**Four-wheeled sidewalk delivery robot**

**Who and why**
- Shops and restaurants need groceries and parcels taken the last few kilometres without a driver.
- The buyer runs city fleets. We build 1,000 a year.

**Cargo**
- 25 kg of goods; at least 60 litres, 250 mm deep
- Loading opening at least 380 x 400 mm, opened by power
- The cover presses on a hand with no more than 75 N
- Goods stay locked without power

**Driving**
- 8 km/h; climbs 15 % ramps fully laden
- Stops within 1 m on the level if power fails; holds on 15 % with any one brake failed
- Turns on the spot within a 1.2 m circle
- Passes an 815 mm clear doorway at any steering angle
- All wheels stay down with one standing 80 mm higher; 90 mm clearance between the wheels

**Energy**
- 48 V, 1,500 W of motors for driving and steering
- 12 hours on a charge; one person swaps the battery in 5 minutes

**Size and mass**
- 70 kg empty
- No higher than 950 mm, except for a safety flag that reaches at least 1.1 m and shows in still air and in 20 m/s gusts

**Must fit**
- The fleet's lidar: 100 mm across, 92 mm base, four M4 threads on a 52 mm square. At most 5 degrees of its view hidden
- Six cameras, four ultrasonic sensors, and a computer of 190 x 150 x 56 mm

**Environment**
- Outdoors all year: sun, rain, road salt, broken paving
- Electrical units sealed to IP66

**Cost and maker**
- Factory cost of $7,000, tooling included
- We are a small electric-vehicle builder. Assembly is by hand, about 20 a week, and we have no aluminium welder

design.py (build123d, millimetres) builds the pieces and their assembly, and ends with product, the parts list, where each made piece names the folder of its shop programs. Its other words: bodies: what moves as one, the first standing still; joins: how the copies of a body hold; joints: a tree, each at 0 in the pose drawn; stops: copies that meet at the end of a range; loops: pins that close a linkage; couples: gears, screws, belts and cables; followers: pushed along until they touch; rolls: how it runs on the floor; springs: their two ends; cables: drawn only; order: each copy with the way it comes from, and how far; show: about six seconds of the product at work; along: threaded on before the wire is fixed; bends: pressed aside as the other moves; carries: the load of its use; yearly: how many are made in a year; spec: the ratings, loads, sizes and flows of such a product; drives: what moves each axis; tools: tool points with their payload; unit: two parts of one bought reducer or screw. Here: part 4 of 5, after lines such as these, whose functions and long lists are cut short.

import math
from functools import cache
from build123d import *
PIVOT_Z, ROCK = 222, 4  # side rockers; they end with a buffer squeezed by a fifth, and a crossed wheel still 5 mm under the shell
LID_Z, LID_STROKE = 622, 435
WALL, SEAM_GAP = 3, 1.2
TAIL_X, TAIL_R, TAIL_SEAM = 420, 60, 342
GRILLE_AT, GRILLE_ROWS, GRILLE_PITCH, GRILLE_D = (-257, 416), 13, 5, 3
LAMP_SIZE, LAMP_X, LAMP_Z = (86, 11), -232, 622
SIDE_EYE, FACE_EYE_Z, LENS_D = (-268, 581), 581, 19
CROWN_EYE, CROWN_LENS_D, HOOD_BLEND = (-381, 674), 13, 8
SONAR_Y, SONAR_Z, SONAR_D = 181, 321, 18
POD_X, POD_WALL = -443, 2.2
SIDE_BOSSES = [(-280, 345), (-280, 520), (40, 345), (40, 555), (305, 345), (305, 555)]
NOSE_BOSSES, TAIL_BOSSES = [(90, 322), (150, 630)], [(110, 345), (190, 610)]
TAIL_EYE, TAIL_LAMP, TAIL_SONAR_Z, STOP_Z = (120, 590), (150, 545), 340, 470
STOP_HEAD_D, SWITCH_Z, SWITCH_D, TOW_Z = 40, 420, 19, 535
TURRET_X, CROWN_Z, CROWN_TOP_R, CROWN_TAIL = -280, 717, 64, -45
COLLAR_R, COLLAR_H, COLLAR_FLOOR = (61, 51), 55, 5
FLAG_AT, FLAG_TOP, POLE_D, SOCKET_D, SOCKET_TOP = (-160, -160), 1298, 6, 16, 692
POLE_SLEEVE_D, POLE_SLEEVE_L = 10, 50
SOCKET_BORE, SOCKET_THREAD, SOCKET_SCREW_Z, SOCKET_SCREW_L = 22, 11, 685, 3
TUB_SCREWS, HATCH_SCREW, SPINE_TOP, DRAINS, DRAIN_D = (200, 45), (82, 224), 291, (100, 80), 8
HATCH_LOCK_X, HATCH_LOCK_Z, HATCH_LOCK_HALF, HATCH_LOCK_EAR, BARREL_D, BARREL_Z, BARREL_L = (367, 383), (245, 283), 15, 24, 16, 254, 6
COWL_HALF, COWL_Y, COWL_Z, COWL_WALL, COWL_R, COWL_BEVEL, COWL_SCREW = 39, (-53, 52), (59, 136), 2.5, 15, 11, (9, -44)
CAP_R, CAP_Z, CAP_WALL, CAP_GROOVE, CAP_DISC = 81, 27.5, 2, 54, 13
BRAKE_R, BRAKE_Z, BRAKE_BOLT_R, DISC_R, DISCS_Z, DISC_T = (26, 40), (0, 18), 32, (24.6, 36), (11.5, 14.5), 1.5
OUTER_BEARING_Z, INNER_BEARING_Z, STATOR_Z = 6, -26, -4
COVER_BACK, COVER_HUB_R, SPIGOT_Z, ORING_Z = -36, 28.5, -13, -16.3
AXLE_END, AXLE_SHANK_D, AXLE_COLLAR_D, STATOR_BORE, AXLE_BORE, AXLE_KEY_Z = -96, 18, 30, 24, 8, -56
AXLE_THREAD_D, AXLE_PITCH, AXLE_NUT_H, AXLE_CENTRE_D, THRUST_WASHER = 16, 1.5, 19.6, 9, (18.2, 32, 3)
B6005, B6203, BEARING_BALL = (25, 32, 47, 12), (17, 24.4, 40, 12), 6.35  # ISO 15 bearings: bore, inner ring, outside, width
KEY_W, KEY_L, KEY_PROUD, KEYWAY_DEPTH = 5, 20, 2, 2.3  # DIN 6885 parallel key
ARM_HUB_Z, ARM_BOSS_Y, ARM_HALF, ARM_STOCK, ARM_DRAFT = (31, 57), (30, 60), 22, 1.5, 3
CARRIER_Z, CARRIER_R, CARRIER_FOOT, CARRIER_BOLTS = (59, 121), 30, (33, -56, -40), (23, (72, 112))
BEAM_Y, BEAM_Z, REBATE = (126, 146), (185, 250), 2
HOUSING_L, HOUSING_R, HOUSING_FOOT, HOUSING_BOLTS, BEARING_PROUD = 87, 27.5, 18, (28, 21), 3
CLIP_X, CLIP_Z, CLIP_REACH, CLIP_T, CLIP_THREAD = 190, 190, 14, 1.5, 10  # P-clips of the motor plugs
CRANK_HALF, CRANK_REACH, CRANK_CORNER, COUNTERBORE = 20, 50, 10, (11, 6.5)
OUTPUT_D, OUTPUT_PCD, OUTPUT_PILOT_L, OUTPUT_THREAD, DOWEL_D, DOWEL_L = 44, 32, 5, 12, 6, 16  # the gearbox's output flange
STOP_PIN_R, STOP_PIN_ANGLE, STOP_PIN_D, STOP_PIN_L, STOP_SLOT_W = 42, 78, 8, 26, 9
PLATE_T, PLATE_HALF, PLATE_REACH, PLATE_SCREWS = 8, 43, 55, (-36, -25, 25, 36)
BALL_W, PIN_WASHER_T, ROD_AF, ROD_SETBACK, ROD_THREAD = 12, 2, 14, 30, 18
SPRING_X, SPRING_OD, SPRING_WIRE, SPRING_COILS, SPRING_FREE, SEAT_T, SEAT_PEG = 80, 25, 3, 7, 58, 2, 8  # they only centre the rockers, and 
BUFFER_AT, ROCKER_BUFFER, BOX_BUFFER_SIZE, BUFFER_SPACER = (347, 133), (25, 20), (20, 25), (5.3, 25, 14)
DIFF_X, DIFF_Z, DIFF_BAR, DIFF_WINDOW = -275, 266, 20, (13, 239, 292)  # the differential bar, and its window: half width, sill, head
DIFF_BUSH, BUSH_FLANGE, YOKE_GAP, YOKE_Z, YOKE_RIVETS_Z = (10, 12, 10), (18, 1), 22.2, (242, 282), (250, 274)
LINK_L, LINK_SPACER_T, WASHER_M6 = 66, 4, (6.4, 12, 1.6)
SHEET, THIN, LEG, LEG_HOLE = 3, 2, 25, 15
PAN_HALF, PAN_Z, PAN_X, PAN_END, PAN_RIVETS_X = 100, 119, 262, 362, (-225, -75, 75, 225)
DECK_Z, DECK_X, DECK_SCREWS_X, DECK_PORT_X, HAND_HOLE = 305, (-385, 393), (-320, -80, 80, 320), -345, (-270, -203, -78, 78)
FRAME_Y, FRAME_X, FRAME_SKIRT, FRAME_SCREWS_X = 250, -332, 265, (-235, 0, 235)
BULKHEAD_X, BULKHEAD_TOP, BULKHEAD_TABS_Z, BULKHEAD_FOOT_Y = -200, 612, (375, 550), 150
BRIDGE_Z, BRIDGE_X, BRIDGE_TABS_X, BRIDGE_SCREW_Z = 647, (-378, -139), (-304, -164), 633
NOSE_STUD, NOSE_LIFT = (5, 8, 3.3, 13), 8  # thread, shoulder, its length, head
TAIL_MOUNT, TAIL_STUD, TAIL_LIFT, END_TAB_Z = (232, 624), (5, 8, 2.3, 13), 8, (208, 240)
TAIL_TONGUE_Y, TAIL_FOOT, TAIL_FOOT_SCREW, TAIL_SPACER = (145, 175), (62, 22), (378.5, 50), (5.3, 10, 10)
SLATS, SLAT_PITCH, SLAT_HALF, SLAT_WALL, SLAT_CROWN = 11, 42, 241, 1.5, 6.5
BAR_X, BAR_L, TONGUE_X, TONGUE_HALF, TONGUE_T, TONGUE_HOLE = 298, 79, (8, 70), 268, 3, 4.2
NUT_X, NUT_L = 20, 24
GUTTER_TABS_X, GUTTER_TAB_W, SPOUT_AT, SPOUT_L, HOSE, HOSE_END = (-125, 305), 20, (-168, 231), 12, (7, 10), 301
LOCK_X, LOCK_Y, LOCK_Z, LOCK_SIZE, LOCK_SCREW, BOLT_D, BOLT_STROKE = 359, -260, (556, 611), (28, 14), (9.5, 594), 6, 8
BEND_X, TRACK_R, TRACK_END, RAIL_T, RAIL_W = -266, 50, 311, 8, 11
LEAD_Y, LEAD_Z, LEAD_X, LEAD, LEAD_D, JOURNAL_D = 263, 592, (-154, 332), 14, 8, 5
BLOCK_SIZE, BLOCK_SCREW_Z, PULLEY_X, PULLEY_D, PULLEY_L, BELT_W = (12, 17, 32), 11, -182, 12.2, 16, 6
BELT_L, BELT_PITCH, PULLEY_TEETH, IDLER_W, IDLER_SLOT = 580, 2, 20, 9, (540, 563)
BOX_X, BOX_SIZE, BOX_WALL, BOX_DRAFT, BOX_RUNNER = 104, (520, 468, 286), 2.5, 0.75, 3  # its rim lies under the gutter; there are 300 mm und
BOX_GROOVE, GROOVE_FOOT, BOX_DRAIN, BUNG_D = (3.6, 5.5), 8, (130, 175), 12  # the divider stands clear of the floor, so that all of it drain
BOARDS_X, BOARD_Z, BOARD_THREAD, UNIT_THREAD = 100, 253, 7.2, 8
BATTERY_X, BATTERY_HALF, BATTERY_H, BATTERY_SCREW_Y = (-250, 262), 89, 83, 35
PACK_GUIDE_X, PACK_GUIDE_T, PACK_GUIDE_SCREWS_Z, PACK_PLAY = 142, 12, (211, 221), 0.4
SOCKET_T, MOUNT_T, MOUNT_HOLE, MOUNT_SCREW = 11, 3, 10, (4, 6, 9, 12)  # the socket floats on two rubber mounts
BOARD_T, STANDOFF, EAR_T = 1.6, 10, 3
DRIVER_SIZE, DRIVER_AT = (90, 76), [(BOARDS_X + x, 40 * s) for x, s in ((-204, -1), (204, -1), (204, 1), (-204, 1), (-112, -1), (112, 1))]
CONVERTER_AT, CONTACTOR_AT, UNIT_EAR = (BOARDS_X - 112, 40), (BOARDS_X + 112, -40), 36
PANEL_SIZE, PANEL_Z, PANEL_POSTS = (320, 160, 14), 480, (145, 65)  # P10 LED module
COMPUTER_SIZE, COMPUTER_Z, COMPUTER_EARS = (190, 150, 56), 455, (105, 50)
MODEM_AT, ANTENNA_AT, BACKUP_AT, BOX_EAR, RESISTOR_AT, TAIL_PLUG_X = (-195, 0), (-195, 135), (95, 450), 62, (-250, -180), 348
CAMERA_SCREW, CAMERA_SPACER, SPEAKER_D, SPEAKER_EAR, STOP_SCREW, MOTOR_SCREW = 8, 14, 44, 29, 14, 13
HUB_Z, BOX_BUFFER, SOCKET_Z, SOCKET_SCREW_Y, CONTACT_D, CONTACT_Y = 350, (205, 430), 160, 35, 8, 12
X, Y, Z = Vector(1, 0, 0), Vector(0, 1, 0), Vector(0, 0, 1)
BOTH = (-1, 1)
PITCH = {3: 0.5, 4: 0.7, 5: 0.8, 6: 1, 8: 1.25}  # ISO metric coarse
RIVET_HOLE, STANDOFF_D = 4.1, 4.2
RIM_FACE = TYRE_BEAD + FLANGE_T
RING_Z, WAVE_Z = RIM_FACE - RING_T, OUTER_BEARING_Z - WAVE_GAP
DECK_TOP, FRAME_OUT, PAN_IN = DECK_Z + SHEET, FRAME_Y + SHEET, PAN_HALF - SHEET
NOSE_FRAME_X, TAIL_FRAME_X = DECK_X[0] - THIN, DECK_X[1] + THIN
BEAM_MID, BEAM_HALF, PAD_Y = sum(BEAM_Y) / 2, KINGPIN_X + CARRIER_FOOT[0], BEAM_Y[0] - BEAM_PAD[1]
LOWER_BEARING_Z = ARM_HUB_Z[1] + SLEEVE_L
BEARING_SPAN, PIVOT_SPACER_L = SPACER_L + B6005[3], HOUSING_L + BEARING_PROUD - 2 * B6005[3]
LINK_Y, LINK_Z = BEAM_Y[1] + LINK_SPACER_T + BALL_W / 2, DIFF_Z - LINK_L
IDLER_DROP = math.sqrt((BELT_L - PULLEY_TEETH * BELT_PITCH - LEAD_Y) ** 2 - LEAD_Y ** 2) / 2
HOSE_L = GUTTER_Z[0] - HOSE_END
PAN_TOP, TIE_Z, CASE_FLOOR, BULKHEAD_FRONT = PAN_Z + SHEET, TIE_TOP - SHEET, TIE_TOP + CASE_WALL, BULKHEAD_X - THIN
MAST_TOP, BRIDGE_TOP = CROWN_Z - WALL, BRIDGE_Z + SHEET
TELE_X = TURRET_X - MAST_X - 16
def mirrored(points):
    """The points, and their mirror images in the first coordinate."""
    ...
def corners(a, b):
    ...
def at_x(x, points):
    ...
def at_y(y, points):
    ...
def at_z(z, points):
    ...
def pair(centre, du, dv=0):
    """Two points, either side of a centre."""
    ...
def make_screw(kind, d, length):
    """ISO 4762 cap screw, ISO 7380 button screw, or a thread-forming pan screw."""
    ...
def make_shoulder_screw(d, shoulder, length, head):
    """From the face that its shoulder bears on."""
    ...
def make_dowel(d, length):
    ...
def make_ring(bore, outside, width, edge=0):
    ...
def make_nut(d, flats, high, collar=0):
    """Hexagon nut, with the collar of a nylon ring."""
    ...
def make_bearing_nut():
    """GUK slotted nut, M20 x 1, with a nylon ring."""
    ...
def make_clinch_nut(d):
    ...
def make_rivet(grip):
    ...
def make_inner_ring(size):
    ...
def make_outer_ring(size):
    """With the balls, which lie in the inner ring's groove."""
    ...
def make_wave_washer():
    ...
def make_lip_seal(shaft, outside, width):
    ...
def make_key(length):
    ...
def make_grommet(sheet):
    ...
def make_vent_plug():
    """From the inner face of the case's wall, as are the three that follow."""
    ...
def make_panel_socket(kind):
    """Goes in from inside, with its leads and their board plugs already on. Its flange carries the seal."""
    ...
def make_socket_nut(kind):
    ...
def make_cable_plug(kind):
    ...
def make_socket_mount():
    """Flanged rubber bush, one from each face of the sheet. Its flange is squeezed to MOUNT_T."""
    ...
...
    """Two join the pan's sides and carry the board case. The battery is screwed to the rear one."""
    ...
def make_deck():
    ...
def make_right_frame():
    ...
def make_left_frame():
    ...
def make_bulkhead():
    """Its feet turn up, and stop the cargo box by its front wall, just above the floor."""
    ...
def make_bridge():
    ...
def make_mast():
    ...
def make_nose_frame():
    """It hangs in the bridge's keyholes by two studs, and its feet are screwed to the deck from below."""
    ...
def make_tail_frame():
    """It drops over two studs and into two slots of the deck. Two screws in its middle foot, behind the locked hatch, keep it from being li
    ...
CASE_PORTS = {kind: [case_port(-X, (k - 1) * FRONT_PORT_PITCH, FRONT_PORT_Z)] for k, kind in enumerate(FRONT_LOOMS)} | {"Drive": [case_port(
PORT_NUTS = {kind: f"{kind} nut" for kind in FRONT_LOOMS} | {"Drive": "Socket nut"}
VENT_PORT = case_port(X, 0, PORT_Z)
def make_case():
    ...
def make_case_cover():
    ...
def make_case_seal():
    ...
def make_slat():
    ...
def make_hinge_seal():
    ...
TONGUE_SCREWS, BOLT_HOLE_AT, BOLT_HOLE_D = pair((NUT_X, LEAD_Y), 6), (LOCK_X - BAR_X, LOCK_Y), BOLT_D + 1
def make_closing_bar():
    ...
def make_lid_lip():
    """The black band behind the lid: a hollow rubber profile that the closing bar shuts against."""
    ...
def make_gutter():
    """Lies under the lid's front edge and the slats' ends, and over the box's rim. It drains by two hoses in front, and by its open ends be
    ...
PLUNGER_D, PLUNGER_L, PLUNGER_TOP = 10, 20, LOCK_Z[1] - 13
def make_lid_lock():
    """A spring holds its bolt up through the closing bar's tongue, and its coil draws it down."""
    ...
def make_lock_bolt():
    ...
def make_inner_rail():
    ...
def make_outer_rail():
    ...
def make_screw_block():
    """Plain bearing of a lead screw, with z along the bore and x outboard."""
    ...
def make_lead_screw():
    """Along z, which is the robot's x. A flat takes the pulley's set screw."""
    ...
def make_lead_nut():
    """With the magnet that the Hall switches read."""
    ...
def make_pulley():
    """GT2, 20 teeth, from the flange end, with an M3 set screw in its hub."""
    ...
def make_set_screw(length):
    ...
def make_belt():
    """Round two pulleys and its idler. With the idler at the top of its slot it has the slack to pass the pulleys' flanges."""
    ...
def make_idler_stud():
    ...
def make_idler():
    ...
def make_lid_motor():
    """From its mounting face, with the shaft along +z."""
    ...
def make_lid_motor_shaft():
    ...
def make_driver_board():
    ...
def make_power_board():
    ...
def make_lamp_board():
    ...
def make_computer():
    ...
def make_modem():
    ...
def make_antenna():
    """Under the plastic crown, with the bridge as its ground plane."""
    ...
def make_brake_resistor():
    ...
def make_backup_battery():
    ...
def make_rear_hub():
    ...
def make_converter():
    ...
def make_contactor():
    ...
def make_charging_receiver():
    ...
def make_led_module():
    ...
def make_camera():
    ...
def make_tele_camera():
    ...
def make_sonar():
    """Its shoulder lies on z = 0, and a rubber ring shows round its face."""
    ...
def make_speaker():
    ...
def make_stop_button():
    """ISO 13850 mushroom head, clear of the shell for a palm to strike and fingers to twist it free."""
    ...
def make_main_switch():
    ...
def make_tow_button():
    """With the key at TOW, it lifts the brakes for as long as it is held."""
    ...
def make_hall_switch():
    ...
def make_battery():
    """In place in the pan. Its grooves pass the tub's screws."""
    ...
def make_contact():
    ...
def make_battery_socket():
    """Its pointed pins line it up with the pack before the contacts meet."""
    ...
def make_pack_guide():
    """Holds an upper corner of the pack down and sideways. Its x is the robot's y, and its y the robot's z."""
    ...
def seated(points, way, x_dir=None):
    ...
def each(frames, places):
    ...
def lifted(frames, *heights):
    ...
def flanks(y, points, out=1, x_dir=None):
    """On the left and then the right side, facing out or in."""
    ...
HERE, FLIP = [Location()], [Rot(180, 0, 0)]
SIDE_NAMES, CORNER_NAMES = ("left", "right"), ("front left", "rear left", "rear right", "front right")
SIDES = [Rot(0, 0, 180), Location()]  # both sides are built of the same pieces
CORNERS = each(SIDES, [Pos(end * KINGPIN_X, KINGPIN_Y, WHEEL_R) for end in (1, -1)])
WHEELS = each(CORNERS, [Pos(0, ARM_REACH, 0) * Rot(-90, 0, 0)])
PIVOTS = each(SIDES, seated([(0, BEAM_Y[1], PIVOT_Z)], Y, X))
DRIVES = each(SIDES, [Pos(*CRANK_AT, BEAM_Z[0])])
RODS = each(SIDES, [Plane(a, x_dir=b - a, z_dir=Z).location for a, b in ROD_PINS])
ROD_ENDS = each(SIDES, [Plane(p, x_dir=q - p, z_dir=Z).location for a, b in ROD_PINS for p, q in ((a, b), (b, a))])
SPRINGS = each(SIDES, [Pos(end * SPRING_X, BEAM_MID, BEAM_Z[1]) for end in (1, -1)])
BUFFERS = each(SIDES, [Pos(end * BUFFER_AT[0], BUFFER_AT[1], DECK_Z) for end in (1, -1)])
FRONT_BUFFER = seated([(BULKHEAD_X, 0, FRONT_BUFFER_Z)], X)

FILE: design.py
DIFF = Pos(DIFF_X, 0, DIFF_Z)
DIFF_FACES = each([DIFF], [Plane((0, 0, 0), x_dir=Y, z_dir=s * X).location for s in BOTH])
LINK_FEET, LINK_HEADS = flanks(LINK_Y, [(DIFF_X, LINK_Z)], 1, Z), flanks(LINK_Y, [(DIFF_X, DIFF_Z)], 1, -Z)
LEADS = seated([(0, s * LEAD_Y, LEAD_Z) for s in BOTH], X, Y)
LID_MOTOR = seated([(BULKHEAD_FRONT, 0, LEAD_Z)], X, Y)
PULLEYS = [Plane((PULLEY_X, y * LEAD_Y, LEAD_Z), x_dir=s * Y, z_dir=s * X).location for s, y in ((-1, -1), (1, 1), (-1, 0), (1, 0))]
CLIPS = each(SIDES, seated(CLIP_SCREWS, Y, -X))
TAIL_CLIPS = [seated(at_y(s * FRAME_OUT, [TAIL_CLIP_SCREW]), s * Y, -s * X)[0] for s in BOTH]
IN_CLIP = seated([(0, CLIP_REACH, CLIP_LIFT)], X)
IDLER_SEATS = seated([(BULKHEAD_X, s * LEAD_Y / 2, LEAD_Z - IDLER_DROP) for s in BOTH], X)
IDLERS = IDLER_SEATS[:1] + lifted(IDLER_SEATS[1:], IDLER_W)
DRIVERS = [Pos(x, y, BOARD_Z) * Rot(0, 0, 180 * (y > 0)) for x, y in DRIVER_AT]
LAMPS = flanks(FRAME_Y + STANDOFF, [(LAMP_X, LAMP_Z)], 1, X) + [tail_plane(y, z, DECK_X[1] + STANDOFF).location * Rot(0, 0, 180 * (y < 0)) for y, z in mirrored([TAIL_LAMP])]
PODS = [Pos(POD_X, s * SONAR_Y, SONAR_Z) for s in BOTH]
LIDAR = Pos(TURRET_X, 0, CROWN_Z + COLLAR_FLOOR)
BOX = Pos(BOX_X, 0, DECK_TOP + BOX_RUNNER)
NOSE_BACK, TAIL_FRONT = DECK_X

PLACES = {name: HERE for name in ("Nose", "Window", "Left panel", "Right panel", "Tail", "Crown", "Tub", "Hatch", "Pan floor", "Case", "Case cover", "Case seal", "Deck", "Left frame", "Right frame",
                                  "Bulkhead", "Bridge", "Mast", "Nose frame", "Tail frame", "Battery", "Battery socket", "Gutter", "Lid lip", "Lid lock", "Hatch lock")}
PLACES |= {name: WHEELS for name in ("Tyre", "Rim", "Motor cover", "Hub cap", "Axle", "Stator", "Rotor", "Brake")}
PLACES |= {name: CORNERS for name in ("Arm", "Kingpin", "Carrier", "Cowl")}
PLACES |= {name: DRIVES for name in ("Drive plate", "Gear motor", "Gear output", "Gear rotor")}
PLACES |= {
    "Pod": PODS, "Strip": [strip_plane(s).location for s in BOTH],
    "Side lens": [lamp_plane(s).offset(-0.1).location for s in BOTH], "Tail lens": [tail_plane(y, z).location for y, z in mirrored([TAIL_LAMP])],
    "Collar": [Pos(TURRET_X, 0, CROWN_Z)], "Lidar": [LIDAR], "Lidar window": lifted([LIDAR], LIDAR_WAIST),
    "Flag socket": [Pos(*FLAG_AT, BRIDGE_TOP)], "Pole": [Pos(*FLAG_AT, POLE_FOOT)], "Ferrule": [Pos(*FLAG_AT, VANE_Z - FERRULE_H)], "Vane": [Pos(*FLAG_AT, VANE_Z)],
    "Pole sleeve": [Pos(*FLAG_AT, POLE_FOOT)], "Flag set screw": each([Pos(*FLAG_AT, SOCKET_SCREW_Z)], seated([X * (POLE_SLEEVE_D / 2 + SOCKET_SCREW_L)], X)),
    "Hatch bolt": [Pos(HATCH_BOLT_X, 0, HATCH_PLUNGER_TOP)], "Tail spacer": seated(at_z(DECK_Z, TAIL_FEET), -Z), "Tail stud": seated(at_x(TAIL_FRONT, TAIL_STUDS), X),
    "Cargo box": [BOX], "Bung": [BOX * Pos(*BOX_DRAIN)], "Divider": each([BOX], seated([(-SHEET / 2, 0, BOX_WALL + GROOVE_FOOT)], X, Y)),
    "Brake disc": lifted(WHEELS, *DISCS_Z), "Tyre ring": lifted(WHEELS, RING_Z), "Wave washer": lifted(WHEELS, WAVE_Z),
    "O-ring": lifted(WHEELS, ORING_Z), "Hub seal": lifted(WHEELS, INNER_BEARING_Z - 6), "Read head": lifted(WHEELS, STATOR_Z), "Magnet ring": lifted(WHEELS, COVER_INNER),
    "Axle key": each(WHEELS, [axle_key_place()]), "Axle washer": lifted(WHEELS, AXLE_THREAD - 4), "Axle nut": each(lifted(WHEELS, AXLE_THREAD - 4), FLIP),
    "Thrust washer": lifted(WHEELS, AXLE_SHOULDER - THRUST_WASHER[2]), "Tail plug": each(TAIL_CLIPS, IN_CLIP),
    "Axle seal": lifted(WHEELS, AXLE_END + 2), "Clip": CLIPS, "Motor plug": each(CLIPS, IN_CLIP), "Shaft tube": seated([(0, -PAN_IN, PIVOT_Z)], Y),
    "Sleeve": lifted(CORNERS, ARM_HUB_Z[1]), "Kingpin seal": lifted(CORNERS, CARRIER_Z[0]),
    "Beam": SIDES, "Pivot housing": PIVOTS, "Cross shaft": seated([(0, 0, PIVOT_Z)], Y), "Shaft flange": each(SIDES, seated([(0, PAN_HALF, PIVOT_Z)], Y, X)),
    "Spring": lifted(SPRINGS, SEAT_T), "Buffer spacer": each(BUFFERS, FLIP), "Rocker buffer": lifted(each(BUFFERS, FLIP), BUFFER_SPACER[2]),
    "Differential bar": [DIFF], "Bush": lifted(DIFF_FACES, DIFF_BAR / 2), "Yoke sleeve": lifted(DIFF_FACES[1:], -YOKE_GAP / 2), "Yoke": [Pos(DIFF_X, 0, 0) * side * Pos(YOKE_GAP / 2, 0, 0) for side in SIDES],
    "Yoke washer": lifted(DIFF_FACES, YOKE_GAP / 2 + SHEET), "Yoke nut": lifted(DIFF_FACES[:1], YOKE_GAP / 2 + SHEET + WASHER_M6[2]), "Link eye": LINK_FEET, "Link ball": LINK_FEET,
    "Crank": lifted(DRIVES, CRANK_DROP), "Crank dowel": each(DRIVES, [Pos(*DOWEL_AT, OUTPUT_FACE - DOWEL_L / 2)]), "Stop pin": each(DRIVES, [Pos(*STOP_PIN_AT, CRANK_DROP)]),
    "Short rod": each(RODS[::2], [Pos(ROD_SETBACK, 0, 0)]), "Long rod": each(RODS[1::2], [Pos(ROD_SETBACK, 0, 0)]),
    "Rod end": ROD_ENDS, "Lock nut": each(ROD_ENDS, seated([(ROD_SETBACK, 0, 0)], -X, Y)),
    "Pan side": SIDES, "Tie": SIDES,
    **{name: [port.location for port in ports] for kind, ports in CASE_PORTS.items() for name in (f"{kind} socket", f"{kind} plug", PORT_NUTS[kind])}, "Vent plug": [VENT_PORT.location],
    "Closing bar": [Pos(BAR_X, 0, LID_Z)], **{name: [Pos(BAR_X - k * SLAT_PITCH, 0, LID_Z) for k in range(SLATS)] for name in ("Slat", "Hinge seal")},
    "Drain hose": [Pos(x, y, HOSE_END) for x, y in SPOUTS], "Lock bolt": [Pos(LOCK_X, LOCK_Y, PLUNGER_TOP)], "Idler": IDLERS, "Idler stud": IDLERS, "Idler spacer": IDLER_SEATS[1:],
    "Inner rail": [Pos(0, RAIL_T - 2 * FRAME_Y, 0), Location()], "Outer rail": [Pos(0, RAIL_T - 2 * FRAME_Y, 0), Location()],
    "Screw block": [Plane((x, s * LEAD_Y, LEAD_Z), x_dir=s * Y, z_dir=X).location for s in BOTH for x in BLOCK_X],
    "Lead screw": LEADS, "Lead nut": lifted(LEADS, BAR_X + NUT_X), "Lid motor": LID_MOTOR, "Lid motor shaft": LID_MOTOR,
    "Pulley": PULLEYS, "Set screw": each(PULLEYS, seated([(0, 7, PULLEY_L - 4)], Y)),
    "Belt": [Plane((PULLEY_X + s * (BELT_W / 2 + 1.5), s * LEAD_Y / 2, LEAD_Z), x_dir=Y, z_dir=X).location for s in BOTH],
    "Hall switch": seated(at_y(-FRAME_OUT, HALL_SCREWS), -Y, X),
    "Driver board": DRIVERS, "Power board": [Pos(BOARDS_X, 0, BOARD_Z)], "Lamp board": LAMPS,
    "Socket mount": seated(at_x(SOCKET_X, SOCKET_SCREWS), X) + seated(at_x(SOCKET_X + SHEET, SOCKET_SCREWS), -X),
    "Pack guide": each(SIDES, seated([(s * PACK_GUIDE_X - PACK_GUIDE_T / 2, 0, 0) for s in BOTH], X, Y)),
    "Brake resistor": seated(at_z(DECK_TOP, [RESISTOR_AT]), Z, Y), "Main switch": seated([(TAIL_FRAME_X, 0, SWITCH_Z)], X, Y), "Tow button": seated([(TAIL_FRAME_X, 0, TOW_Z)], X, Y),
    "Contact": seated(at_x(SOCKET_BACK, CONTACTS), X), "Converter": [Pos(*CONVERTER_AT, BOARD_Z)], "Contactor": [Pos(*CONTACTOR_AT, BOARD_Z)],
    "Charging receiver": seated([(-PAN_END, 0, HATCH_SCREW[1])], -X, -Y),
    "Computer": seated([(NOSE_BACK, 0, COMPUTER_Z)], X, Y), "LED module": seated([(NOSE_FRAME_X, 0, PANEL_Z)], -X, Y),
    "Modem": seated([(*MODEM_AT, BRIDGE_TOP)], Z, Y), "Antenna": [Pos(*ANTENNA_AT, BRIDGE_TOP)], "Backup battery": seated([(BULKHEAD_FRONT, *BACKUP_AT)], -X, Z),
    "Tele camera": seated([(TELE_X, 0, CROWN_EYE[1])], -X, Y), "Camera spacer": seated(at_x(NOSE_FRAME_X, FACE_EYE_SCREWS), -X),
    "Speaker": flanks(FRAME_OUT, [GRILLE_AT], 1, Z), "Stop button": seated([(TAIL_FRAME_X, 0, STOP_Z)], X, Y), "Rear hub": seated([(TAIL_FRAME_X, 0, HUB_Z)], X, Y),
}

# Pieces that serve in several roles: role, piece, places
ROLES = [
    ("hub inner rings", "Inner ring 6203", lifted(WHEELS, OUTER_BEARING_Z)), ("hub outer rings", "Outer ring 6203", lifted(WHEELS, OUTER_BEARING_Z)),
    *[(f"{role} {ring.lower()} rings", f"{ring} ring 6005", places) for ring in ("Inner", "Outer") for role, places in (
        ("cover", lifted(WHEELS, INNER_BEARING_Z)), ("lower", lifted(CORNERS, LOWER_BEARING_Z)), ("upper", lifted(CORNERS, LOWER_BEARING_Z + BEARING_SPAN)),
        ("inboard", lifted(PIVOTS, -BEARING_PROUD)), ("outboard", lifted(PIVOTS, HOUSING_L - B6005[3])))],
    ("kingpin spacers", "Spacer", lifted(CORNERS, LOWER_BEARING_Z + B6005[3])), ("pivot spacers", "Pivot spacer", lifted(PIVOTS, B6005[3] - BEARING_PROUD)),
    ("kingpin nuts", "Bearing nut", lifted(CORNERS, CARRIER_Z[1])), ("pivot nuts", "Bearing nut", lifted(PIVOTS, HOUSING_L)),
    ("lower seats", "Spring seat", SPRINGS), ("upper seats", "Spring seat", each(lifted(SPRINGS, DECK_Z - BEAM_Z[1]), FLIP)),
    ("tail clips", "Clip", TAIL_CLIPS), ("box buffers", "Buffer", seated(at_x(TAIL_FRONT, mirrored([BOX_BUFFER])), -X)),
    ("front buffer spacer", "Buffer spacer", FRONT_BUFFER), ("front buffer", "Buffer", lifted(FRONT_BUFFER, BUFFER_SPACER[2])), ("lock yoke", "Yoke", [Pos(HATCH_LOCK_X[0], 0, 0) * SIDES[0]]),
    ("mast grommet", "Grommet", [Pos(TURRET_X, 0, MAST_TOP - SHEET)]),

    ("bridge grommets", "Grommet", [Pos(x, y, BRIDGE_Z) for x, y in BRIDGE_PORTS]), ("nose grommets", "Thin grommet", seated(at_x(NOSE_FRAME_X, NOSE_PORTS), X)),
    ("crank balls", "Rod ball", ROD_ENDS[::2]), ("arm balls", "Rod ball", ROD_ENDS[1::2]),
    ("crank pin washers", "Pin washer", lifted(ROD_ENDS[::2], BALL_W / 2)), ("arm pin washers", "Pin washer", lifted(ROD_ENDS[1::2], BALL_W / 2)),
    ("link ends", "Rod end", LINK_HEADS), ("bar balls", "Rod ball", LINK_HEADS), ("link nuts", "Lock nut", each(LINK_HEADS, seated([(ROD_SETBACK, 0, 0)], -X, Y))),
    ("beam spacers", "Link spacer", lifted(LINK_FEET, BEAM_Y[1] - LINK_Y)), ("bar spacers", "Link spacer", lifted(LINK_HEADS, BEAM_Y[1] - LINK_Y)),
    ("face camera", "Camera", seated([(NOSE_FRAME_X - CAMERA_SPACER, 0, FACE_EYE_Z)], -X, Y)), ("side cameras", "Camera", flanks(FRAME_OUT, [SIDE_EYE], 1, X)),
    ("tail cameras", "Camera", seated(at_x(TAIL_FRAME_X, mirrored([TAIL_EYE])), X, Y)),
    ("front sonars", "Sonar", each(PODS, seated([(POD_WALL, 0, 0)], -X))), ("rear sonars", "Sonar", seated(at_x(TAIL_X - WALL, mirrored([(SONAR_Y, TAIL_SONAR_Z)])), X)),

    ("cover screws", "Cap screw M4x12", each(WHEELS, seated(at_z(-RIM_FACE, COVER_SCREWS), -Z))),
    ("ring screws", "Screw M4x12", each(WHEELS, seated(at_z(RIM_FACE, RING_SCREWS), Z))), ("hub cap screws", "Screw M4x12", each(WHEELS, seated(at_z(RIM_FACE + CAP_WALL, CAP_SCREWS), Z))),
    ("cowl screws", "Screw M4x10", each(CORNERS, seated(cowl_seats(COWL_WALL), Z))),
    ("carrier bolts", "Screw M8x30", each(SIDES, seated(beam_bolts(BEAM_Y[0]), -Y))),
    ("housing bolts", "Cap screw M6x35", each(SIDES, seated(housing_bolts(PAD_Y), -Y))),
    ("plate bolts", "Cap screw M6x20", each(SIDES, seated(plate_bolts(BEAM_Z[0] - PLATE_T), -Z))),
    ("gearbox bolts", "Cap screw M5x16", each(DRIVES, seated(at_z(-PLATE_T, GEARBOX_BOLTS), -Z))),
    ("crank screws", "Cap screw M6x16", each(DRIVES, seated(at_z(CRANK_DROP + COUNTERBORE[1], OUTPUT_SCREWS), -Z))),
    ("brake screws", "Screw M3x10", each(WHEELS, seated(at_z(STATOR_Z, BRAKE_SCREWS), -Z))),
    ("beam pins", "Screw M8x30", lifted(LINK_FEET, BALL_W / 2)), ("bar pins", "Screw M8x30", lifted(LINK_HEADS, BALL_W / 2)),
    ("yoke screw", "Cap screw M6x40", lifted(DIFF_FACES[1:], YOKE_GAP / 2 + SHEET + WASHER_M6[2])),
    ("crank pins", "Screw M8x25", each(lifted(ROD_ENDS[::2], -BALL_W / 2), FLIP)), ("arm pins", "Screw M8x25", each(lifted(ROD_ENDS[1::2], -BALL_W / 2), FLIP)),
    ("flange screws", "Screw M6x12", each(SIDES, seated(at_y(PAN_IN, FLANGE_SCREWS), -Y))),
    ("buffer screws", "Screw M5x25", lifted(BUFFERS, SHEET)), ("front buffer screw", "Screw M5x25", each(lifted(FRONT_BUFFER, -THIN), FLIP)), ("clip screws", "Screw M4x10", lifted(CLIPS, CLIP_T)),

    ("pan rivets", "Rivet 4x6", flanks(PAN_HALF, FLOOR_RIVETS)), ("tie rivets", "Rivet 4x6", flanks(PAN_HALF, mirrored(TIE_RIVETS))), ("yoke rivets", "Rivet 4x6", flanks(PAN_HALF, DIFF_RIVETS + LOCK_RIVETS)),
    ("foot rivets", "Rivet 4x5", seated(at_z(DECK_TOP + THIN, FOOT_RIVETS), Z)), ("mast rivets", "Rivet 4x6", seated(at_z(BRIDGE_Z, MAST_RIVETS), -Z)),
    ("pan top nuts", "Clinch nut M5", each(SIDES, seated(at_z(DECK_Z - SHEET, DECK_SCREWS[4:]), -Z))),
    ("pan end nuts", "Clinch nut M4", each(SIDES, [seated([(s * (PAN_END - SHEET), *HATCH_SCREW)], -s * X)[0] for s in BOTH])),
    ("floor nuts", "Clinch nut M5", seated(at_z(PAN_TOP, corners(*TUB_SCREWS)), Z)),
    ("bulkhead tab nuts", "Clinch nut M4", flanks(FRAME_Y - THIN, BULKHEAD_MOUNTS, -1)),
    ("battery nuts", "Clinch nut M5", seated(at_x(BATTERY_X[1] - SHEET, BATTERY_SCREWS), -X)),
    ("deck nuts", "Clinch nut M5", flanks(FRAME_Y - SHEET, SKIRT_SCREWS, -1)), ("hatch lock nuts", "Clinch nut M4", seated(at_x(HATCH_LOCK_X[0] - SHEET, HATCH_LOCK_SCREWS), -X)),
    ("frame nuts", "Clinch nut M4", flanks(FRAME_Y, FRAME_NUTS, -1)), ("frame tab nuts", "Clinch nut M5", seated(at_x(TAIL_FRONT - SHEET, TAIL_STUDS), -X)),
    ("frame posts", "Standoff", flanks(FRAME_Y, SIDE_LAMP_POSTS)), ("bulkhead nuts", "Clinch nut M4", seated(at_x(BULKHEAD_X, BULKHEAD_EARS), X)),
    ("nose mount nuts", "Clinch nut M5", seated(at_x(NOSE_FRAME_X, NOSE_STUDS), -X) + seated(at_z(DECK_TOP + THIN, NOSE_FEET), Z)), ("computer nuts", "Clinch nut M4", seated(at_x(NOSE_FRAME_X, COMPUTER_SCREWS), -X)),
    ("tail nuts", "Clinch nut M4", seated(at_x(TAIL_FRONT, HUB_SCREWS), -X)), ("tail posts", "Standoff", seated(at_x(TAIL_FRONT, TAIL_LAMP_POSTS), X)),
    ("bridge nuts", "Clinch nut M4", seated(at_z(BRIDGE_Z, BRIDGE_EARS), -Z)), ("resistor nuts", "Clinch nut M4", seated(at_z(DECK_Z, RESISTOR_SCREWS), -Z)),
    ("tail foot nuts", "Clinch nut M5", seated(at_z(DECK_TOP + THIN, TAIL_FEET + CORNER_SCREWS), Z)),

    ("guide screws", "Tapping screw 4.2x16", flanks(PAN_HALF, PACK_GUIDE_SCREWS)), ("resistor screws", "Screw M4x10", seated(at_z(DECK_TOP + EAR_T, RESISTOR_SCREWS), Z)),
    ("socket screws", "Mount screw", seated(at_x(SOCKET_BACK, SOCKET_SCREWS), -X)), ("battery screws", "Screw M5x12", seated(at_x(BATTERY_X[1] + 4, BATTERY_SCREWS), X)),
    ("receiver screws", "Screw M4x10", seated(at_x(-PAN_END - EAR_T, mirrored([HATCH_SCREW])), -X)), ("hatch screws", "Screw M4x10", seated(at_x(PAN_END + WALL, mirrored([HATCH_SCREW])), X)),
    ("board screws", "Screw M3x8", seated(at_z(BOARD_Z + BOARD_T, BOARD_POSTS), Z)), ("unit screws", "Screw M4x10", seated(at_z(BOARD_Z + EAR_T, UNIT_POSTS), Z)),
    ("case screws", "Screw M4x10", seated(at_z(DECK_TOP, CASE_SCREWS), Z)), ("lug screws", "Screw M5x10", seated(at_z(DECK_TOP, CASE_LUGS), Z)),
    ("bulkhead mounts", "Screw M4x10", flanks(FRAME_OUT, BULKHEAD_MOUNTS)),
    ("tub screws", "Screw M5x10", seated(at_z(PAN_Z - WALL, corners(*TUB_SCREWS)), -Z)), ("strip screws", "Tapping screw 4.2x16", each(strip_screws(), FLIP)),
    ("deck screws", "Screw M5x16", seated(at_z(DECK_TOP, DECK_SCREWS), Z)), ("skirt screws", "Screw M5x10", flanks(FRAME_OUT, SKIRT_SCREWS)),
    ("bulkhead screws", "Screw M4x10", seated(at_x(BULKHEAD_FRONT - EAR_T, BULKHEAD_EARS), -X)), ("lid motor screws", "Screw M3x8", seated(at_x(BULKHEAD_X, MOTOR_SCREWS), X)),
    ("rail screws", "Tapping screw 2.9x9.5", flanks(FRAME_OUT, RAIL_SCREWS[0] + RAIL_SCREWS[1])), ("block screws", "Tapping screw 4.2x16", flanks(FRAME_Y, BLOCK_SCREWS, -1)),
    ("tongue screws", "Screw M3x10", seated([(BAR_X + x, s * y, LID_Z + TONGUE_T / 2) for s in BOTH for x, y in TONGUE_SCREWS], Z)),
    ("left idler screw", "Screw M4x10", each(lifted(IDLER_SEATS[:1], -THIN), FLIP)), ("right idler screw", "Screw M4x20", each(lifted(IDLER_SEATS[1:], -THIN), FLIP)),
    ("lock screws", "Screw M4x10", seated(at_y(-FRAME_Y, LOCK_SCREWS), Y)), ("tail clip screws", "Screw M4x10", lifted(TAIL_CLIPS, CLIP_T)),
    ("side camera screws", "Screw M3x8", flanks(FRAME_Y, SIDE_EYE_SCREWS, -1)), ("speaker screws", "Screw M4x10", flanks(FRAME_OUT + EAR_T, SPEAKER_SCREWS)),
    ("Hall screws", "Screw M3x8", seated(at_y(-FRAME_Y, HALL_SCREWS), Y)), ("lamp screws", "Screw M3x8", each(LAMPS, seated(at_z(BOARD_T, pair((0, 0), LAMP_HOLE_X)), Z))),
    ("panel screws", "Tapping screw 4.2x16", flanks(FRAME_Y, SIDE_BOSSES, -1)), ("bridge screws", "Screw M4x10", flanks(FRAME_OUT + SHEET, BRIDGE_SCREWS)),
    ("tele screws", "Screw M3x8", seated(at_x(TELE_X + SHEET, TELE_SCREWS), X)), ("lidar screws", "Screw M4x20", seated(lidar_bolts(MAST_TOP - SHEET), -Z)),
    ("flag screw", "Screw M5x12", seated([(*FLAG_AT, BRIDGE_Z)], -Z)), ("modem screws", "Screw M4x10", seated(at_z(BRIDGE_TOP + EAR_T, BRIDGE_EARS), Z)),
    ("nose screws", "Tapping screw 4.2x16", seated([(x + THIN, y, z) for x, y, z in nose_boss_seats()], X)), ("pod screws", "Tapping screw 5.5x16", seated(at_x(NOSE_BACK, POD_SCREWS), X)),
    ("LED screws", "Screw M4x10", seated(at_x(NOSE_BACK, PANEL_SCREWS), X)), ("computer screws", "Screw M4x10", seated(at_x(NOSE_BACK + EAR_T, COMPUTER_SCREWS), X)),
    ("face camera screws", "Screw M3x22", seated(at_x(NOSE_BACK, FACE_EYE_SCREWS), X)), ("nose studs", "Nose stud", seated(at_x(NOSE_BACK, NOSE_STUDS), X)),
    ("nose mounts", "Screw M5x10", seated(at_z(DECK_Z, NOSE_FEET), -Z)),
    ("tail screws", "Tapping screw 4.2x16", seated(at_x(TAIL_FRONT, mirrored(TAIL_BOSSES)), -X)), ("tail unit screws", "Screw M3x8", seated(at_x(TAIL_FRONT, TAIL_EYE_SCREWS + STOP_SCREWS + SWITCH_SCREWS), -X)),
    ("rear hub screws", "Screw M4x10", seated(at_x(TAIL_FRAME_X + EAR_T, HUB_SCREWS), X)), ("box buffer screws", "Screw M5x10", seated(at_x(TAIL_FRAME_X, mirrored([BOX_BUFFER])), X)),
    ("tail mounts", "Screw M5x25", seated(at_z(DECK_Z - TAIL_SPACER[2], TAIL_FEET), -Z)), ("hatch lock screws", "Screw M4x10", seated(at_x(HATCH_LOCK_X[0] + EAR_T, HATCH_LOCK_SCREWS), X)),
    ("corner screws", "Screw M5x12", seated(at_z(DECK_Z - SHEET, CORNER_SCREWS), -Z)),
]
COPIES = {name: {f"{name}-{k + 1}": place for k, place in enumerate(places)} for name, places in PLACES.items()}
for role, name, places in ROLES:
    before = PLACES.get(name, [])
    PLACES[name], COPIES[role] = before + places, {f"{name}-{len(before) + k + 1}": place for k, place in enumerate(places)}


if __name__ == "__main__":
    assembly = Compound(children=[
        *[place * make_nose() for place in PLACES["Nose"]],  # Nose
        *[place * make_window() for place in PLACES["Window"]],  # Window
        *[place * make_left_panel() for place in PLACES["Left panel"]],  # Left panel
        *[place * make_right_panel() for place in PLACES["Right panel"]],  # Right panel
        *[place * make_tail() for place in PLACES["Tail"]],  # Tail
        *[place * make_lens() for place in PLACES["Side lens"]],  # Side lens
        *[place * make_lens() for place in PLACES["Tail lens"]],  # Tail lens
        *[place * make_pod() for place in PLACES["Pod"]],  # Pod
        *[place * make_strip() for place in PLACES["Strip"]],  # Strip
        *[place * make_crown() for place in PLACES["Crown"]],  # Crown
        *[place * make_collar() for place in PLACES["Collar"]],  # Collar
        *[place * make_lidar() for place in PLACES["Lidar"]],  # Lidar
        *[place * make_lidar_window() for place in PLACES["Lidar window"]],  # Lidar window
        *[place * make_flag_socket() for place in PLACES["Flag socket"]],  # Flag socket
        *[place * make_pole() for place in PLACES["Pole"]],  # Pole
        *[place * make_pole_sleeve() for place in PLACES["Pole sleeve"]],  # Pole sleeve
        *[place * make_set_screw(SOCKET_SCREW_L) for place in PLACES["Flag set screw"]],  # Flag set screw
        *[place * make_ferrule() for place in PLACES["Ferrule"]],  # Ferrule
        *[place * make_vane() for place in PLACES["Vane"]],  # Vane
        *[place * make_tub() for place in PLACES["Tub"]],  # Tub
        *[place * make_hatch() for place in PLACES["Hatch"]],  # Hatch
        *[place * make_hatch_lock() for place in PLACES["Hatch lock"]],  # Hatch lock
        *[place * make_hatch_bolt() for place in PLACES["Hatch bolt"]],  # Hatch bolt
        *[place * make_cowl() for place in PLACES["Cowl"]],  # Cowl
        *[place * make_box() for place in PLACES["Cargo box"]],  # Cargo box
        *[place * make_divider() for place in PLACES["Divider"]],  # Divider
        *[place * make_bung() for place in PLACES["Bung"]],  # Bung
        *[place * make_tyre() for place in PLACES["Tyre"]],  # Tyre
        *[place * make_rim() for place in PLACES["Rim"]],  # Rim
        *[place * make_tyre_ring() for place in PLACES["Tyre ring"]],  # Tyre ring
        *[place * make_motor_cover() for place in PLACES["Motor cover"]],  # Motor cover
        *[place * make_hub_cap() for place in PLACES["Hub cap"]],  # Hub cap
        *[place * make_axle() for place in PLACES["Axle"]],  # Axle
        *[place * make_wave_washer() for place in PLACES["Wave washer"]],  # Wave washer
        *[place * make_stator() for place in PLACES["Stator"]],  # Stator
        *[place * make_rotor() for place in PLACES["Rotor"]],  # Rotor
        *[place * make_brake() for place in PLACES["Brake"]],  # Brake
        *[place * make_brake_disc() for place in PLACES["Brake disc"]],  # Brake disc
        *[place * make_read_head() for place in PLACES["Read head"]],  # Read head
        *[place * make_arm() for place in PLACES["Arm"]],  # Arm
        *[place * make_kingpin() for place in PLACES["Kingpin"]],  # Kingpin
        *[place * make_sleeve() for place in PLACES["Sleeve"]],  # Sleeve
        *[place * make_spacer() for place in PLACES["Spacer"]],  # Spacer
        *[place * make_carrier() for place in PLACES["Carrier"]],  # Carrier
        *[place * make_beam() for place in PLACES["Beam"]],  # Beam
        *[place * make_pivot_housing() for place in PLACES["Pivot housing"]],  # Pivot housing
        *[place * make_pivot_spacer() for place in PLACES["Pivot spacer"]],  # Pivot spacer
        *[place * make_cross_shaft() for place in PLACES["Cross shaft"]],  # Cross shaft
        *[place * make_shaft_flange() for place in PLACES["Shaft flange"]],  # Shaft flange
        *[place * make_shaft_tube() for place in PLACES["Shaft tube"]],  # Shaft tube
        *[place * make_spring() for place in PLACES["Spring"]],  # Spring
        *[place * make_spring_seat() for place in PLACES["Spring seat"]],  # Spring seat
        *[place * make_buffer(*BOX_BUFFER_SIZE) for place in PLACES["Buffer"]],  # Buffer
        *[place * make_buffer(*ROCKER_BUFFER) for place in PLACES["Rocker buffer"]],  # Rocker buffer
        *[place * make_ring(*BUFFER_SPACER) for place in PLACES["Buffer spacer"]],  # Buffer spacer
        *[place * make_differential_bar() for place in PLACES["Differential bar"]],  # Differential bar
        *[place * make_bush() for place in PLACES["Bush"]],  # Bush
        *[place * make_yoke() for place in PLACES["Yoke"]],  # Yoke
        *[place * make_ring(6.2, DIFF_BUSH[0], YOKE_GAP) for place in PLACES["Yoke sleeve"]],  # Yoke sleeve
        *[place * make_link_eye() for place in PLACES["Link eye"]],  # Link eye
        *[place * make_rod_ball() for place in PLACES["Link ball"]],  # Link ball
        *[place * make_ring(8.1, 12, LINK_SPACER_T) for place in PLACES["Link spacer"]],  # Link spacer
        *[place * make_drive_plate() for place in PLACES["Drive plate"]],  # Drive plate
        *[place * make_gear_motor() for place in PLACES["Gear motor"]],  # Gear motor
        *[place * make_gear_output() for place in PLACES["Gear output"]],  # Gear output
        *[place * make_gear_rotor() for place in PLACES["Gear rotor"]],  # Gear rotor
        *[place * make_crank() for place in PLACES["Crank"]],  # Crank
        *[place * make_short_rod() for place in PLACES["Short rod"]],  # Short rod
        *[place * make_long_rod() for place in PLACES["Long rod"]],  # Long rod
        *[place * make_rod_end() for place in PLACES["Rod end"]],  # Rod end
        *[place * make_rod_ball() for place in PLACES["Rod ball"]],  # Rod ball
        *[place * make_pan_side() for place in PLACES["Pan side"]],  # Pan side
        *[place * make_pan_floor() for place in PLACES["Pan floor"]],  # Pan floor
        *[place * make_tie() for place in PLACES["Tie"]],  # Tie
        *[place * make_case() for place in PLACES["Case"]],  # Case
        *[place * make_case_cover() for place in PLACES["Case cover"]],  # Case cover
        *[place * make_case_seal() for place in PLACES["Case seal"]],  # Case seal
        *[place * make_panel_socket("Power") for place in PLACES["Power socket"]],  # Power socket
        *[place * make_panel_socket("Control") for place in PLACES["Control socket"]],  # Control socket
        *[place * make_panel_socket("Harness") for place in PLACES["Harness socket"]],  # Harness socket
        *[place * make_panel_socket("Drive") for place in PLACES["Drive socket"]],  # Drive socket
        *[place * make_socket_nut("Power") for place in PLACES["Power nut"]],  # Power nut
        *[place * make_socket_nut("Control") for place in PLACES["Control nut"]],  # Control nut
        *[place * make_socket_nut("Harness") for place in PLACES["Harness nut"]],  # Harness nut
        *[place * make_socket_nut("Drive") for place in PLACES["Socket nut"]],  # Socket nut
        *[place * make_cable_plug("Power") for place in PLACES["Power plug"]],  # Power plug
        *[place * make_cable_plug("Control") for place in PLACES["Control plug"]],  # Control plug
        *[place * make_cable_plug("Harness") for place in PLACES["Harness plug"]],  # Harness plug
        *[place * make_cable_plug("Drive") for place in PLACES["Drive plug"]],  # Drive plug
        *[place * make_vent_plug() for place in PLACES["Vent plug"]],  # Vent plug
        *[place * make_clip() for place in PLACES["Clip"]],  # Clip
        *[place * make_motor_plug() for place in PLACES["Motor plug"]],  # Motor plug
        *[place * make_motor_plug() for place in PLACES["Tail plug"]],  # Tail plug
        *[place * make_deck() for place in PLACES["Deck"]],  # Deck
        *[place * make_left_frame() for place in PLACES["Left frame"]],  # Left frame
        *[place * make_right_frame() for place in PLACES["Right frame"]],  # Right frame
        *[place * make_bulkhead() for place in PLACES["Bulkhead"]],  # Bulkhead
        *[place * make_bridge() for place in PLACES["Bridge"]],  # Bridge
        *[place * make_mast() for place in PLACES["Mast"]],  # Mast
        *[place * make_nose_frame() for place in PLACES["Nose frame"]],  # Nose frame
        *[place * make_tail_frame() for place in PLACES["Tail frame"]],  # Tail frame
        *[place * make_ring(*TAIL_SPACER) for place in PLACES["Tail spacer"]],  # Tail spacer
        *[place * make_grommet(SHEET) for place in PLACES["Grommet"]],  # Grommet
        *[place * make_grommet(THIN) for place in PLACES["Thin grommet"]],  # Thin grommet
        *[place * make_closing_bar() for place in PLACES["Closing bar"]],  # Closing bar
        *[place * make_slat() for place in PLACES["Slat"]],  # Slat
        *[place * make_hinge_seal() for place in PLACES["Hinge seal"]],  # Hinge seal
        *[place * make_lid_lip() for place in PLACES["Lid lip"]],  # Lid lip
        *[place * make_gutter() for place in PLACES["Gutter"]],  # Gutter
        *[place * make_ring(*HOSE, HOSE_L) for place in PLACES["Drain hose"]],  # Drain hose
        *[place * make_lid_lock() for place in PLACES["Lid lock"]],  # Lid lock
        *[place * make_lock_bolt() for place in PLACES["Lock bolt"]],  # Lock bolt
        *[place * make_inner_rail() for place in PLACES["Inner rail"]],  # Inner rail
        *[place * make_outer_rail() for place in PLACES["Outer rail"]],  # Outer rail
        *[place * make_screw_block() for place in PLACES["Screw block"]],  # Screw block
        *[place * make_lead_screw() for place in PLACES["Lead screw"]],  # Lead screw
        *[place * make_lead_nut() for place in PLACES["Lead nut"]],  # Lead nut
        *[place * make_lid_motor() for place in PLACES["Lid motor"]],  # Lid motor
        *[place * make_lid_motor_shaft() for place in PLACES["Lid motor shaft"]],  # Lid motor shaft
        *[place * make_pulley() for place in PLACES["Pulley"]],  # Pulley
        *[place * make_set_screw(5) for place in PLACES["Set screw"]],  # Set screw
        *[place * make_belt() for place in PLACES["Belt"]],  # Belt
        *[place * make_idler() for place in PLACES["Idler"]],  # Idler
        *[place * make_idler_stud() for place in PLACES["Idler stud"]],  # Idler stud
        *[place * make_ring(4.3, 10, IDLER_W) for place in PLACES["Idler spacer"]],  # Idler spacer
        *[place * make_hall_switch() for place in PLACES["Hall switch"]],  # Hall switch
        *[place * make_driver_board() for place in PLACES["Driver board"]],  # Driver board
        *[place * make_power_board() for place in PLACES["Power board"]],  # Power board

        *[place * make_lamp_board() for place in PLACES["Lamp board"]],  # Lamp board
        *[place * make_battery() for place in PLACES["Battery"]],  # Battery
        *[place * make_battery_socket() for place in PLACES["Battery socket"]],  # Battery socket
        *[place * make_socket_mount() for place in PLACES["Socket mount"]],  # Socket mount
        *[place * make_pack_guide() for place in PLACES["Pack guide"]],  # Pack guide
        *[place * make_contact() for place in PLACES["Contact"]],  # Contact
        *[place * make_converter() for place in PLACES["Converter"]],  # Converter
        *[place * make_contactor() for place in PLACES["Contactor"]],  # Contactor
        *[place * make_brake_resistor() for place in PLACES["Brake resistor"]],  # Brake resistor
        *[place * make_charging_receiver() for place in PLACES["Charging receiver"]],  # Charging receiver
        *[place * make_computer() for place in PLACES["Computer"]],  # Computer
        *[place * make_led_module() for place in PLACES["LED module"]],  # LED module
        *[place * make_modem() for place in PLACES["Modem"]],  # Modem
        *[place * make_antenna() for place in PLACES["Antenna"]],  # Antenna
        *[place * make_backup_battery() for place in PLACES["Backup battery"]],  # Backup battery
        *[place * make_camera() for place in PLACES["Camera"]],  # Camera
        *[place * make_tele_camera() for place in PLACES["Tele camera"]],  # Tele camera
        *[place * make_sonar() for place in PLACES["Sonar"]],  # Sonar
        *[place * make_speaker() for place in PLACES["Speaker"]],  # Speaker
        *[place * make_stop_button() for place in PLACES["Stop button"]],  # Stop button
        *[place * make_main_switch() for place in PLACES["Main switch"]],  # Main switch
        *[place * make_tow_button() for place in PLACES["Tow button"]],  # Tow button
        *[place * make_rear_hub() for place in PLACES["Rear hub"]],  # Rear hub
        *[place * make_ring(3.2, 6, CAMERA_SPACER) for place in PLACES["Camera spacer"]],  # Camera spacer
        *[place * make_ring(48, 56, 2) for place in PLACES["Magnet ring"]],  # Magnet ring
        *[place * make_oring() for place in PLACES["O-ring"]],  # O-ring
        *[place * make_lip_seal(*HUB_SEAL) for place in PLACES["Hub seal"]],  # Hub seal
        *[place * make_lip_seal(*B6005[1:3], 6) for place in PLACES["Kingpin seal"]],  # Kingpin seal
        *[place * make_inner_ring(B6203) for place in PLACES["Inner ring 6203"]],  # Inner ring 6203
        *[place * make_outer_ring(B6203) for place in PLACES["Outer ring 6203"]],  # Outer ring 6203
        *[place * make_inner_ring(B6005) for place in PLACES["Inner ring 6005"]],  # Inner ring 6005
        *[place * make_outer_ring(B6005) for place in PLACES["Outer ring 6005"]],  # Outer ring 6005
        *[place * make_key(KEY_L) for place in PLACES["Axle key"]],  # Axle key
        *[place * make_dowel(DOWEL_D, DOWEL_L) for place in PLACES["Crank dowel"]],  # Crank dowel
        *[place * make_dowel(STOP_PIN_D, STOP_PIN_L) for place in PLACES["Stop pin"]],  # Stop pin
        *[place * make_ring(17, 30, 3) for place in PLACES["Axle washer"]],  # Axle washer
        *[place * make_ring(*THRUST_WASHER) for place in PLACES["Thrust washer"]],  # Thrust washer
        *[place * make_ring(*WASHER_M6) for place in PLACES["Yoke washer"]],  # Yoke washer
        *[place * make_ring(8.1, 16, PIN_WASHER_T) for place in PLACES["Pin washer"]],  # Pin washer
        *[place * make_ring(6, AXLE_BORE + 0.4, 10) for place in PLACES["Axle seal"]],  # Axle seal
        *[place * make_nut(AXLE_THREAD_D, 24, AXLE_NUT_H - 4.8, 4.8) for place in PLACES["Axle nut"]],  # Axle nut
        *[place * make_bearing_nut() for place in PLACES["Bearing nut"]],  # Bearing nut
        *[place * make_nut(8, 13, 4) for place in PLACES["Lock nut"]],  # Lock nut
        *[place * make_nut(6, 10, 5.2, 1.8) for place in PLACES["Yoke nut"]],  # Yoke nut
        *[place * make_shoulder_screw(*NOSE_STUD) for place in PLACES["Nose stud"]],  # Nose stud
        *[place * make_shoulder_screw(*TAIL_STUD) for place in PLACES["Tail stud"]],  # Tail stud
        *[place * make_shoulder_screw(*MOUNT_SCREW) for place in PLACES["Mount screw"]],  # Mount screw
        *[place * make_clinch_nut(4) for place in PLACES["Clinch nut M4"]],  # Clinch nut M4
        *[place * make_clinch_nut(5) for place in PLACES["Clinch nut M5"]],  # Clinch nut M5
        *[place * make_ring(3, STANDOFF_D, STANDOFF) for place in PLACES["Standoff"]],  # Standoff
        *[place * make_rivet(5) for place in PLACES["Rivet 4x5"]],  # Rivet 4x5
        *[place * make_rivet(6) for place in PLACES["Rivet 4x6"]],  # Rivet 4x6
        *[place * make_screw("button", 3, 8) for place in PLACES["Screw M3x8"]],  # Screw M3x8
        *[place * make_screw("button", 3, 10) for place in PLACES["Screw M3x10"]],  # Screw M3x10
        *[place * make_screw("button", 3, 22) for place in PLACES["Screw M3x22"]],  # Screw M3x22
        *[place * make_screw("button", 4, 10) for place in PLACES["Screw M4x10"]],  # Screw M4x10
        *[place * make_screw("button", 4, 12) for place in PLACES["Screw M4x12"]],  # Screw M4x12
        *[place * make_screw("button", 4, 20) for place in PLACES["Screw M4x20"]],  # Screw M4x20
        *[place * make_screw("button", 5, 10) for place in PLACES["Screw M5x10"]],  # Screw M5x10
        *[place * make_screw("button", 5, 12) for place in PLACES["Screw M5x12"]],  # Screw M5x12
        *[place * make_screw("button", 5, 16) for place in PLACES["Screw M5x16"]],  # Screw M5x16
        *[place * make_screw("button", 5, 25) for place in PLACES["Screw M5x25"]],  # Screw M5x25
        *[place * make_screw("button", 6, 12) for place in PLACES["Screw M6x12"]],  # Screw M6x12
        *[place * make_screw("button", 8, 25) for place in PLACES["Screw M8x25"]],  # Screw M8x25
        *[place * make_screw("button", 8, 30) for place in PLACES["Screw M8x30"]],  # Screw M8x30
        *[place * make_screw("cap", 4, 12) for place in PLACES["Cap screw M4x12"]],  # Cap screw M4x12
        *[place * make_screw("cap", 5, 16) for place in PLACES["Cap screw M5x16"]],  # Cap screw M5x16
        *[place * make_screw("cap", 6, 16) for place in PLACES["Cap screw M6x16"]],  # Cap screw M6x16
        *[place * make_screw("cap", 6, 20) for place in PLACES["Cap screw M6x20"]],  # Cap screw M6x20
        *[place * make_screw("cap", 6, 35) for place in PLACES["Cap screw M6x35"]],  # Cap screw M6x35
        *[place * make_screw("cap", 6, 40) for place in PLACES["Cap screw M6x40"]],  # Cap screw M6x40
        *[place * make_screw("pan", 2.9, 9.5) for place in PLACES["Tapping screw 2.9x9.5"]],  # Tapping screw 2.9x9.5
        *[place * make_screw("pan", 4.2, 16) for place in PLACES["Tapping screw 4.2x16"]],  # Tapping screw 4.2x16
        *[place * make_screw("pan", 5.5, 16) for place in PLACES["Tapping screw 5.5x16"]],  # Tapping screw 5.5x16
    ])


# ======== The product

def copies(*roles, part=(0, 1)):
    """The copies in these roles, with their places. With part = (k, n), the k-th of n equal shares of each role."""
    k, n = part
    return {copy: place for role in roles for i, (copy, place) in enumerate(COPIES[role].items()) if i * n // len(COPIES[role]) == k}


def one(role, k=0):
    return list(COPIES[role])[k]


def point(frame, *local):
    return [round(v, 3) for v in (frame * Pos(*local)).position]


def heading(frame, way):
    return [round(v, 5) + 0.0 for v in (frame * Pos(way)).position - frame.position]


def made(name, material, finish):
    return {"folder": name.lower().replace(" ", "_"), "material": material, "finish": finish}


def bought(name, grams, finish="black plastic", **more):
    return {"bought": name, "grams": grams, "finish": finish, **more}


def tapped_holes(d, points, way, depth):
    return [{"male": False, "d": d, "pitch": PITCH[d], "from": list(Vector(p)), "to": list(Vector(p) + way * depth)} for p in points]


def thread(male, d, pitch, start, end):
    """A thread along the piece's z."""
    return [{"male": male, "d": d, "pitch": pitch, "from": [0, 0, start], "to": [0, 0, end]}]


def joined(role, onto, how):
    """Joins each copy of a role to its own among the copies of other roles."""
    these, those = list(COPIES[role]), list(copies(*onto.split(", ")))
    return [[copy, those[k * len(those) // len(these)], how] for k, copy in enumerate(these)]


def put(roles, way=Z, travel=60, part=(0, 1), **more):
    """Steps that bring these copies in, each from the given way in its own coordinates."""
    steps = {}
    for copy, place in copies(*roles.split(", "), part=part).items():
        steps.setdefault(tuple(heading(place, way)), []).append(copy)
    return [{"put": names, "from": list(way), "travel": travel, **more} for way, names in steps.items()]


def unit(roles, part=(0, 1)):
    return [{"put": list(copies(*roles.split(", "), part=part))}]


def bench(name, steps, way, travel, **more):
    """Built aside, then brought in as one."""
    return [{"group": name, "steps": steps}, {"put": ["@" + name], "from": list(way), "travel": travel, **more}]


def cable(d, *way, finish="black rubber"):
    """Straight runs with round bends. A body's name among the points carries those that follow it."""
    body, points = "chassis", []
    for item in way:
        if isinstance(item, str):
            body = item
        else:
            points.append((body, Vector(item)))
    runs = [b - a for (_, a), (_, b) in zip(points, points[1:])]
    room = [run.length * (0.95 if k in (0, len(runs) - 1) else 0.48) for k, run in enumerate(runs)]
    through = [(*points[0], runs[0])]
    for k, (body, corner) in enumerate(points[1:-1]):
        before, after = runs[k].normalized(), runs[k + 1].normalized()
        cut = min(max(3.5 * d * math.tan(math.radians(before.get_angle(after)) / 2), 2), *room[k:k + 2])
        through += [(body, corner - before * cut, before), (body, corner + after * cut, after)]
    through.append((*points[-1], runs[-1]))
    return {"d": d, "finish": finish, "through": [[body, [round(v, 2) for v in p], [round(v, 3) for v in run.normalized()]] for body, p, run in through]}


def wheel_steps(k):
    part, out = (k, 4), Vector(heading(WHEELS[k], Z))
    name = CORNER_NAMES[k]
    core = unit("Axle", part) + put("Axle seal", -Z, 20, part) + put("Stator", Z, 60, part) + put("Read head", -Z, 100, part)
    core += put("Brake, Brake disc", Z, 30, part) + put("brake screws", Z, 110, part)
    # The axle's tip stands on the anvil, and a sleeve presses the 6005 home by its inner ring. The cover, warmed to 80 C, slips over the outer ring and shrinks onto it.
    cover = unit("Motor cover", part) + put("Hub seal", Z, 30, part) + put("Magnet ring", Z, 20, part) + put("O-ring", Z, 20, part)
    core += put("cover inner rings, cover outer rings", -Z, 90, part) + bench(name + " cover", cover, -out, 90) + put("Wave washer", Z, 30, part)
    return (unit("Rim", part) + put("Rotor", -Z, 60, part) + put("hub inner rings, hub outer rings", -Z, 60, part) + bench(name + " stator", core, -out, 60)
            + put("cover screws", Z, 30, part) + put("Tyre", Z, 60, part) + put("Tyre ring", Z, 20, part) + put("ring screws", Z, 20, part)
            + put("Hub cap", Z, 20, part) + put("hub cap screws", Z, 20, part) + put("Thrust washer", -Z, 70, part) + put("Axle key", Z, 20, part))


def corner_steps(k):
    part, out, name = (k, 4), heading(WHEELS[k], Z), CORNER_NAMES[k]
    arm = unit("Arm", part) + put("Kingpin", -Z, 130, part) + put("Sleeve", Z, 90, part) + bench(name + " wheel", wheel_steps(k), out, 60) + put("Axle washer", -Z, 80, part) + put("Axle nut", Z, 80, part)
    return (unit("Carrier", part) + put("lower inner rings, lower outer rings", -Z, 30, part) + put("Kingpin seal", -Z, 20, part) + put("kingpin spacers", Z, 60, part)
            + put("upper inner rings, upper outer rings", Z, 30, part) + bench(name + " arm", arm, -Z, 220) + put("kingpin nuts", Z, 30, part) + put("Cowl", Z, 90, part) + put("cowl screws", Z, 30, part))


def rod_steps(k):
    rod_name, steps = "Long rod" if k % 2 else "Short rod", []
    for end in (2 * k, 2 * k + 1):
        joint = [{"put": [one("Rod end", end), one("arm balls" if end % 2 else "crank balls", k)]}] + put("Lock nut", -Z, 30, (end, 8))
        steps += bench(f"rod end {end + 1}", joint, heading(ROD_ENDS[end], -X), 30)
    return unit(rod_name, (k // 2, 2)) + steps
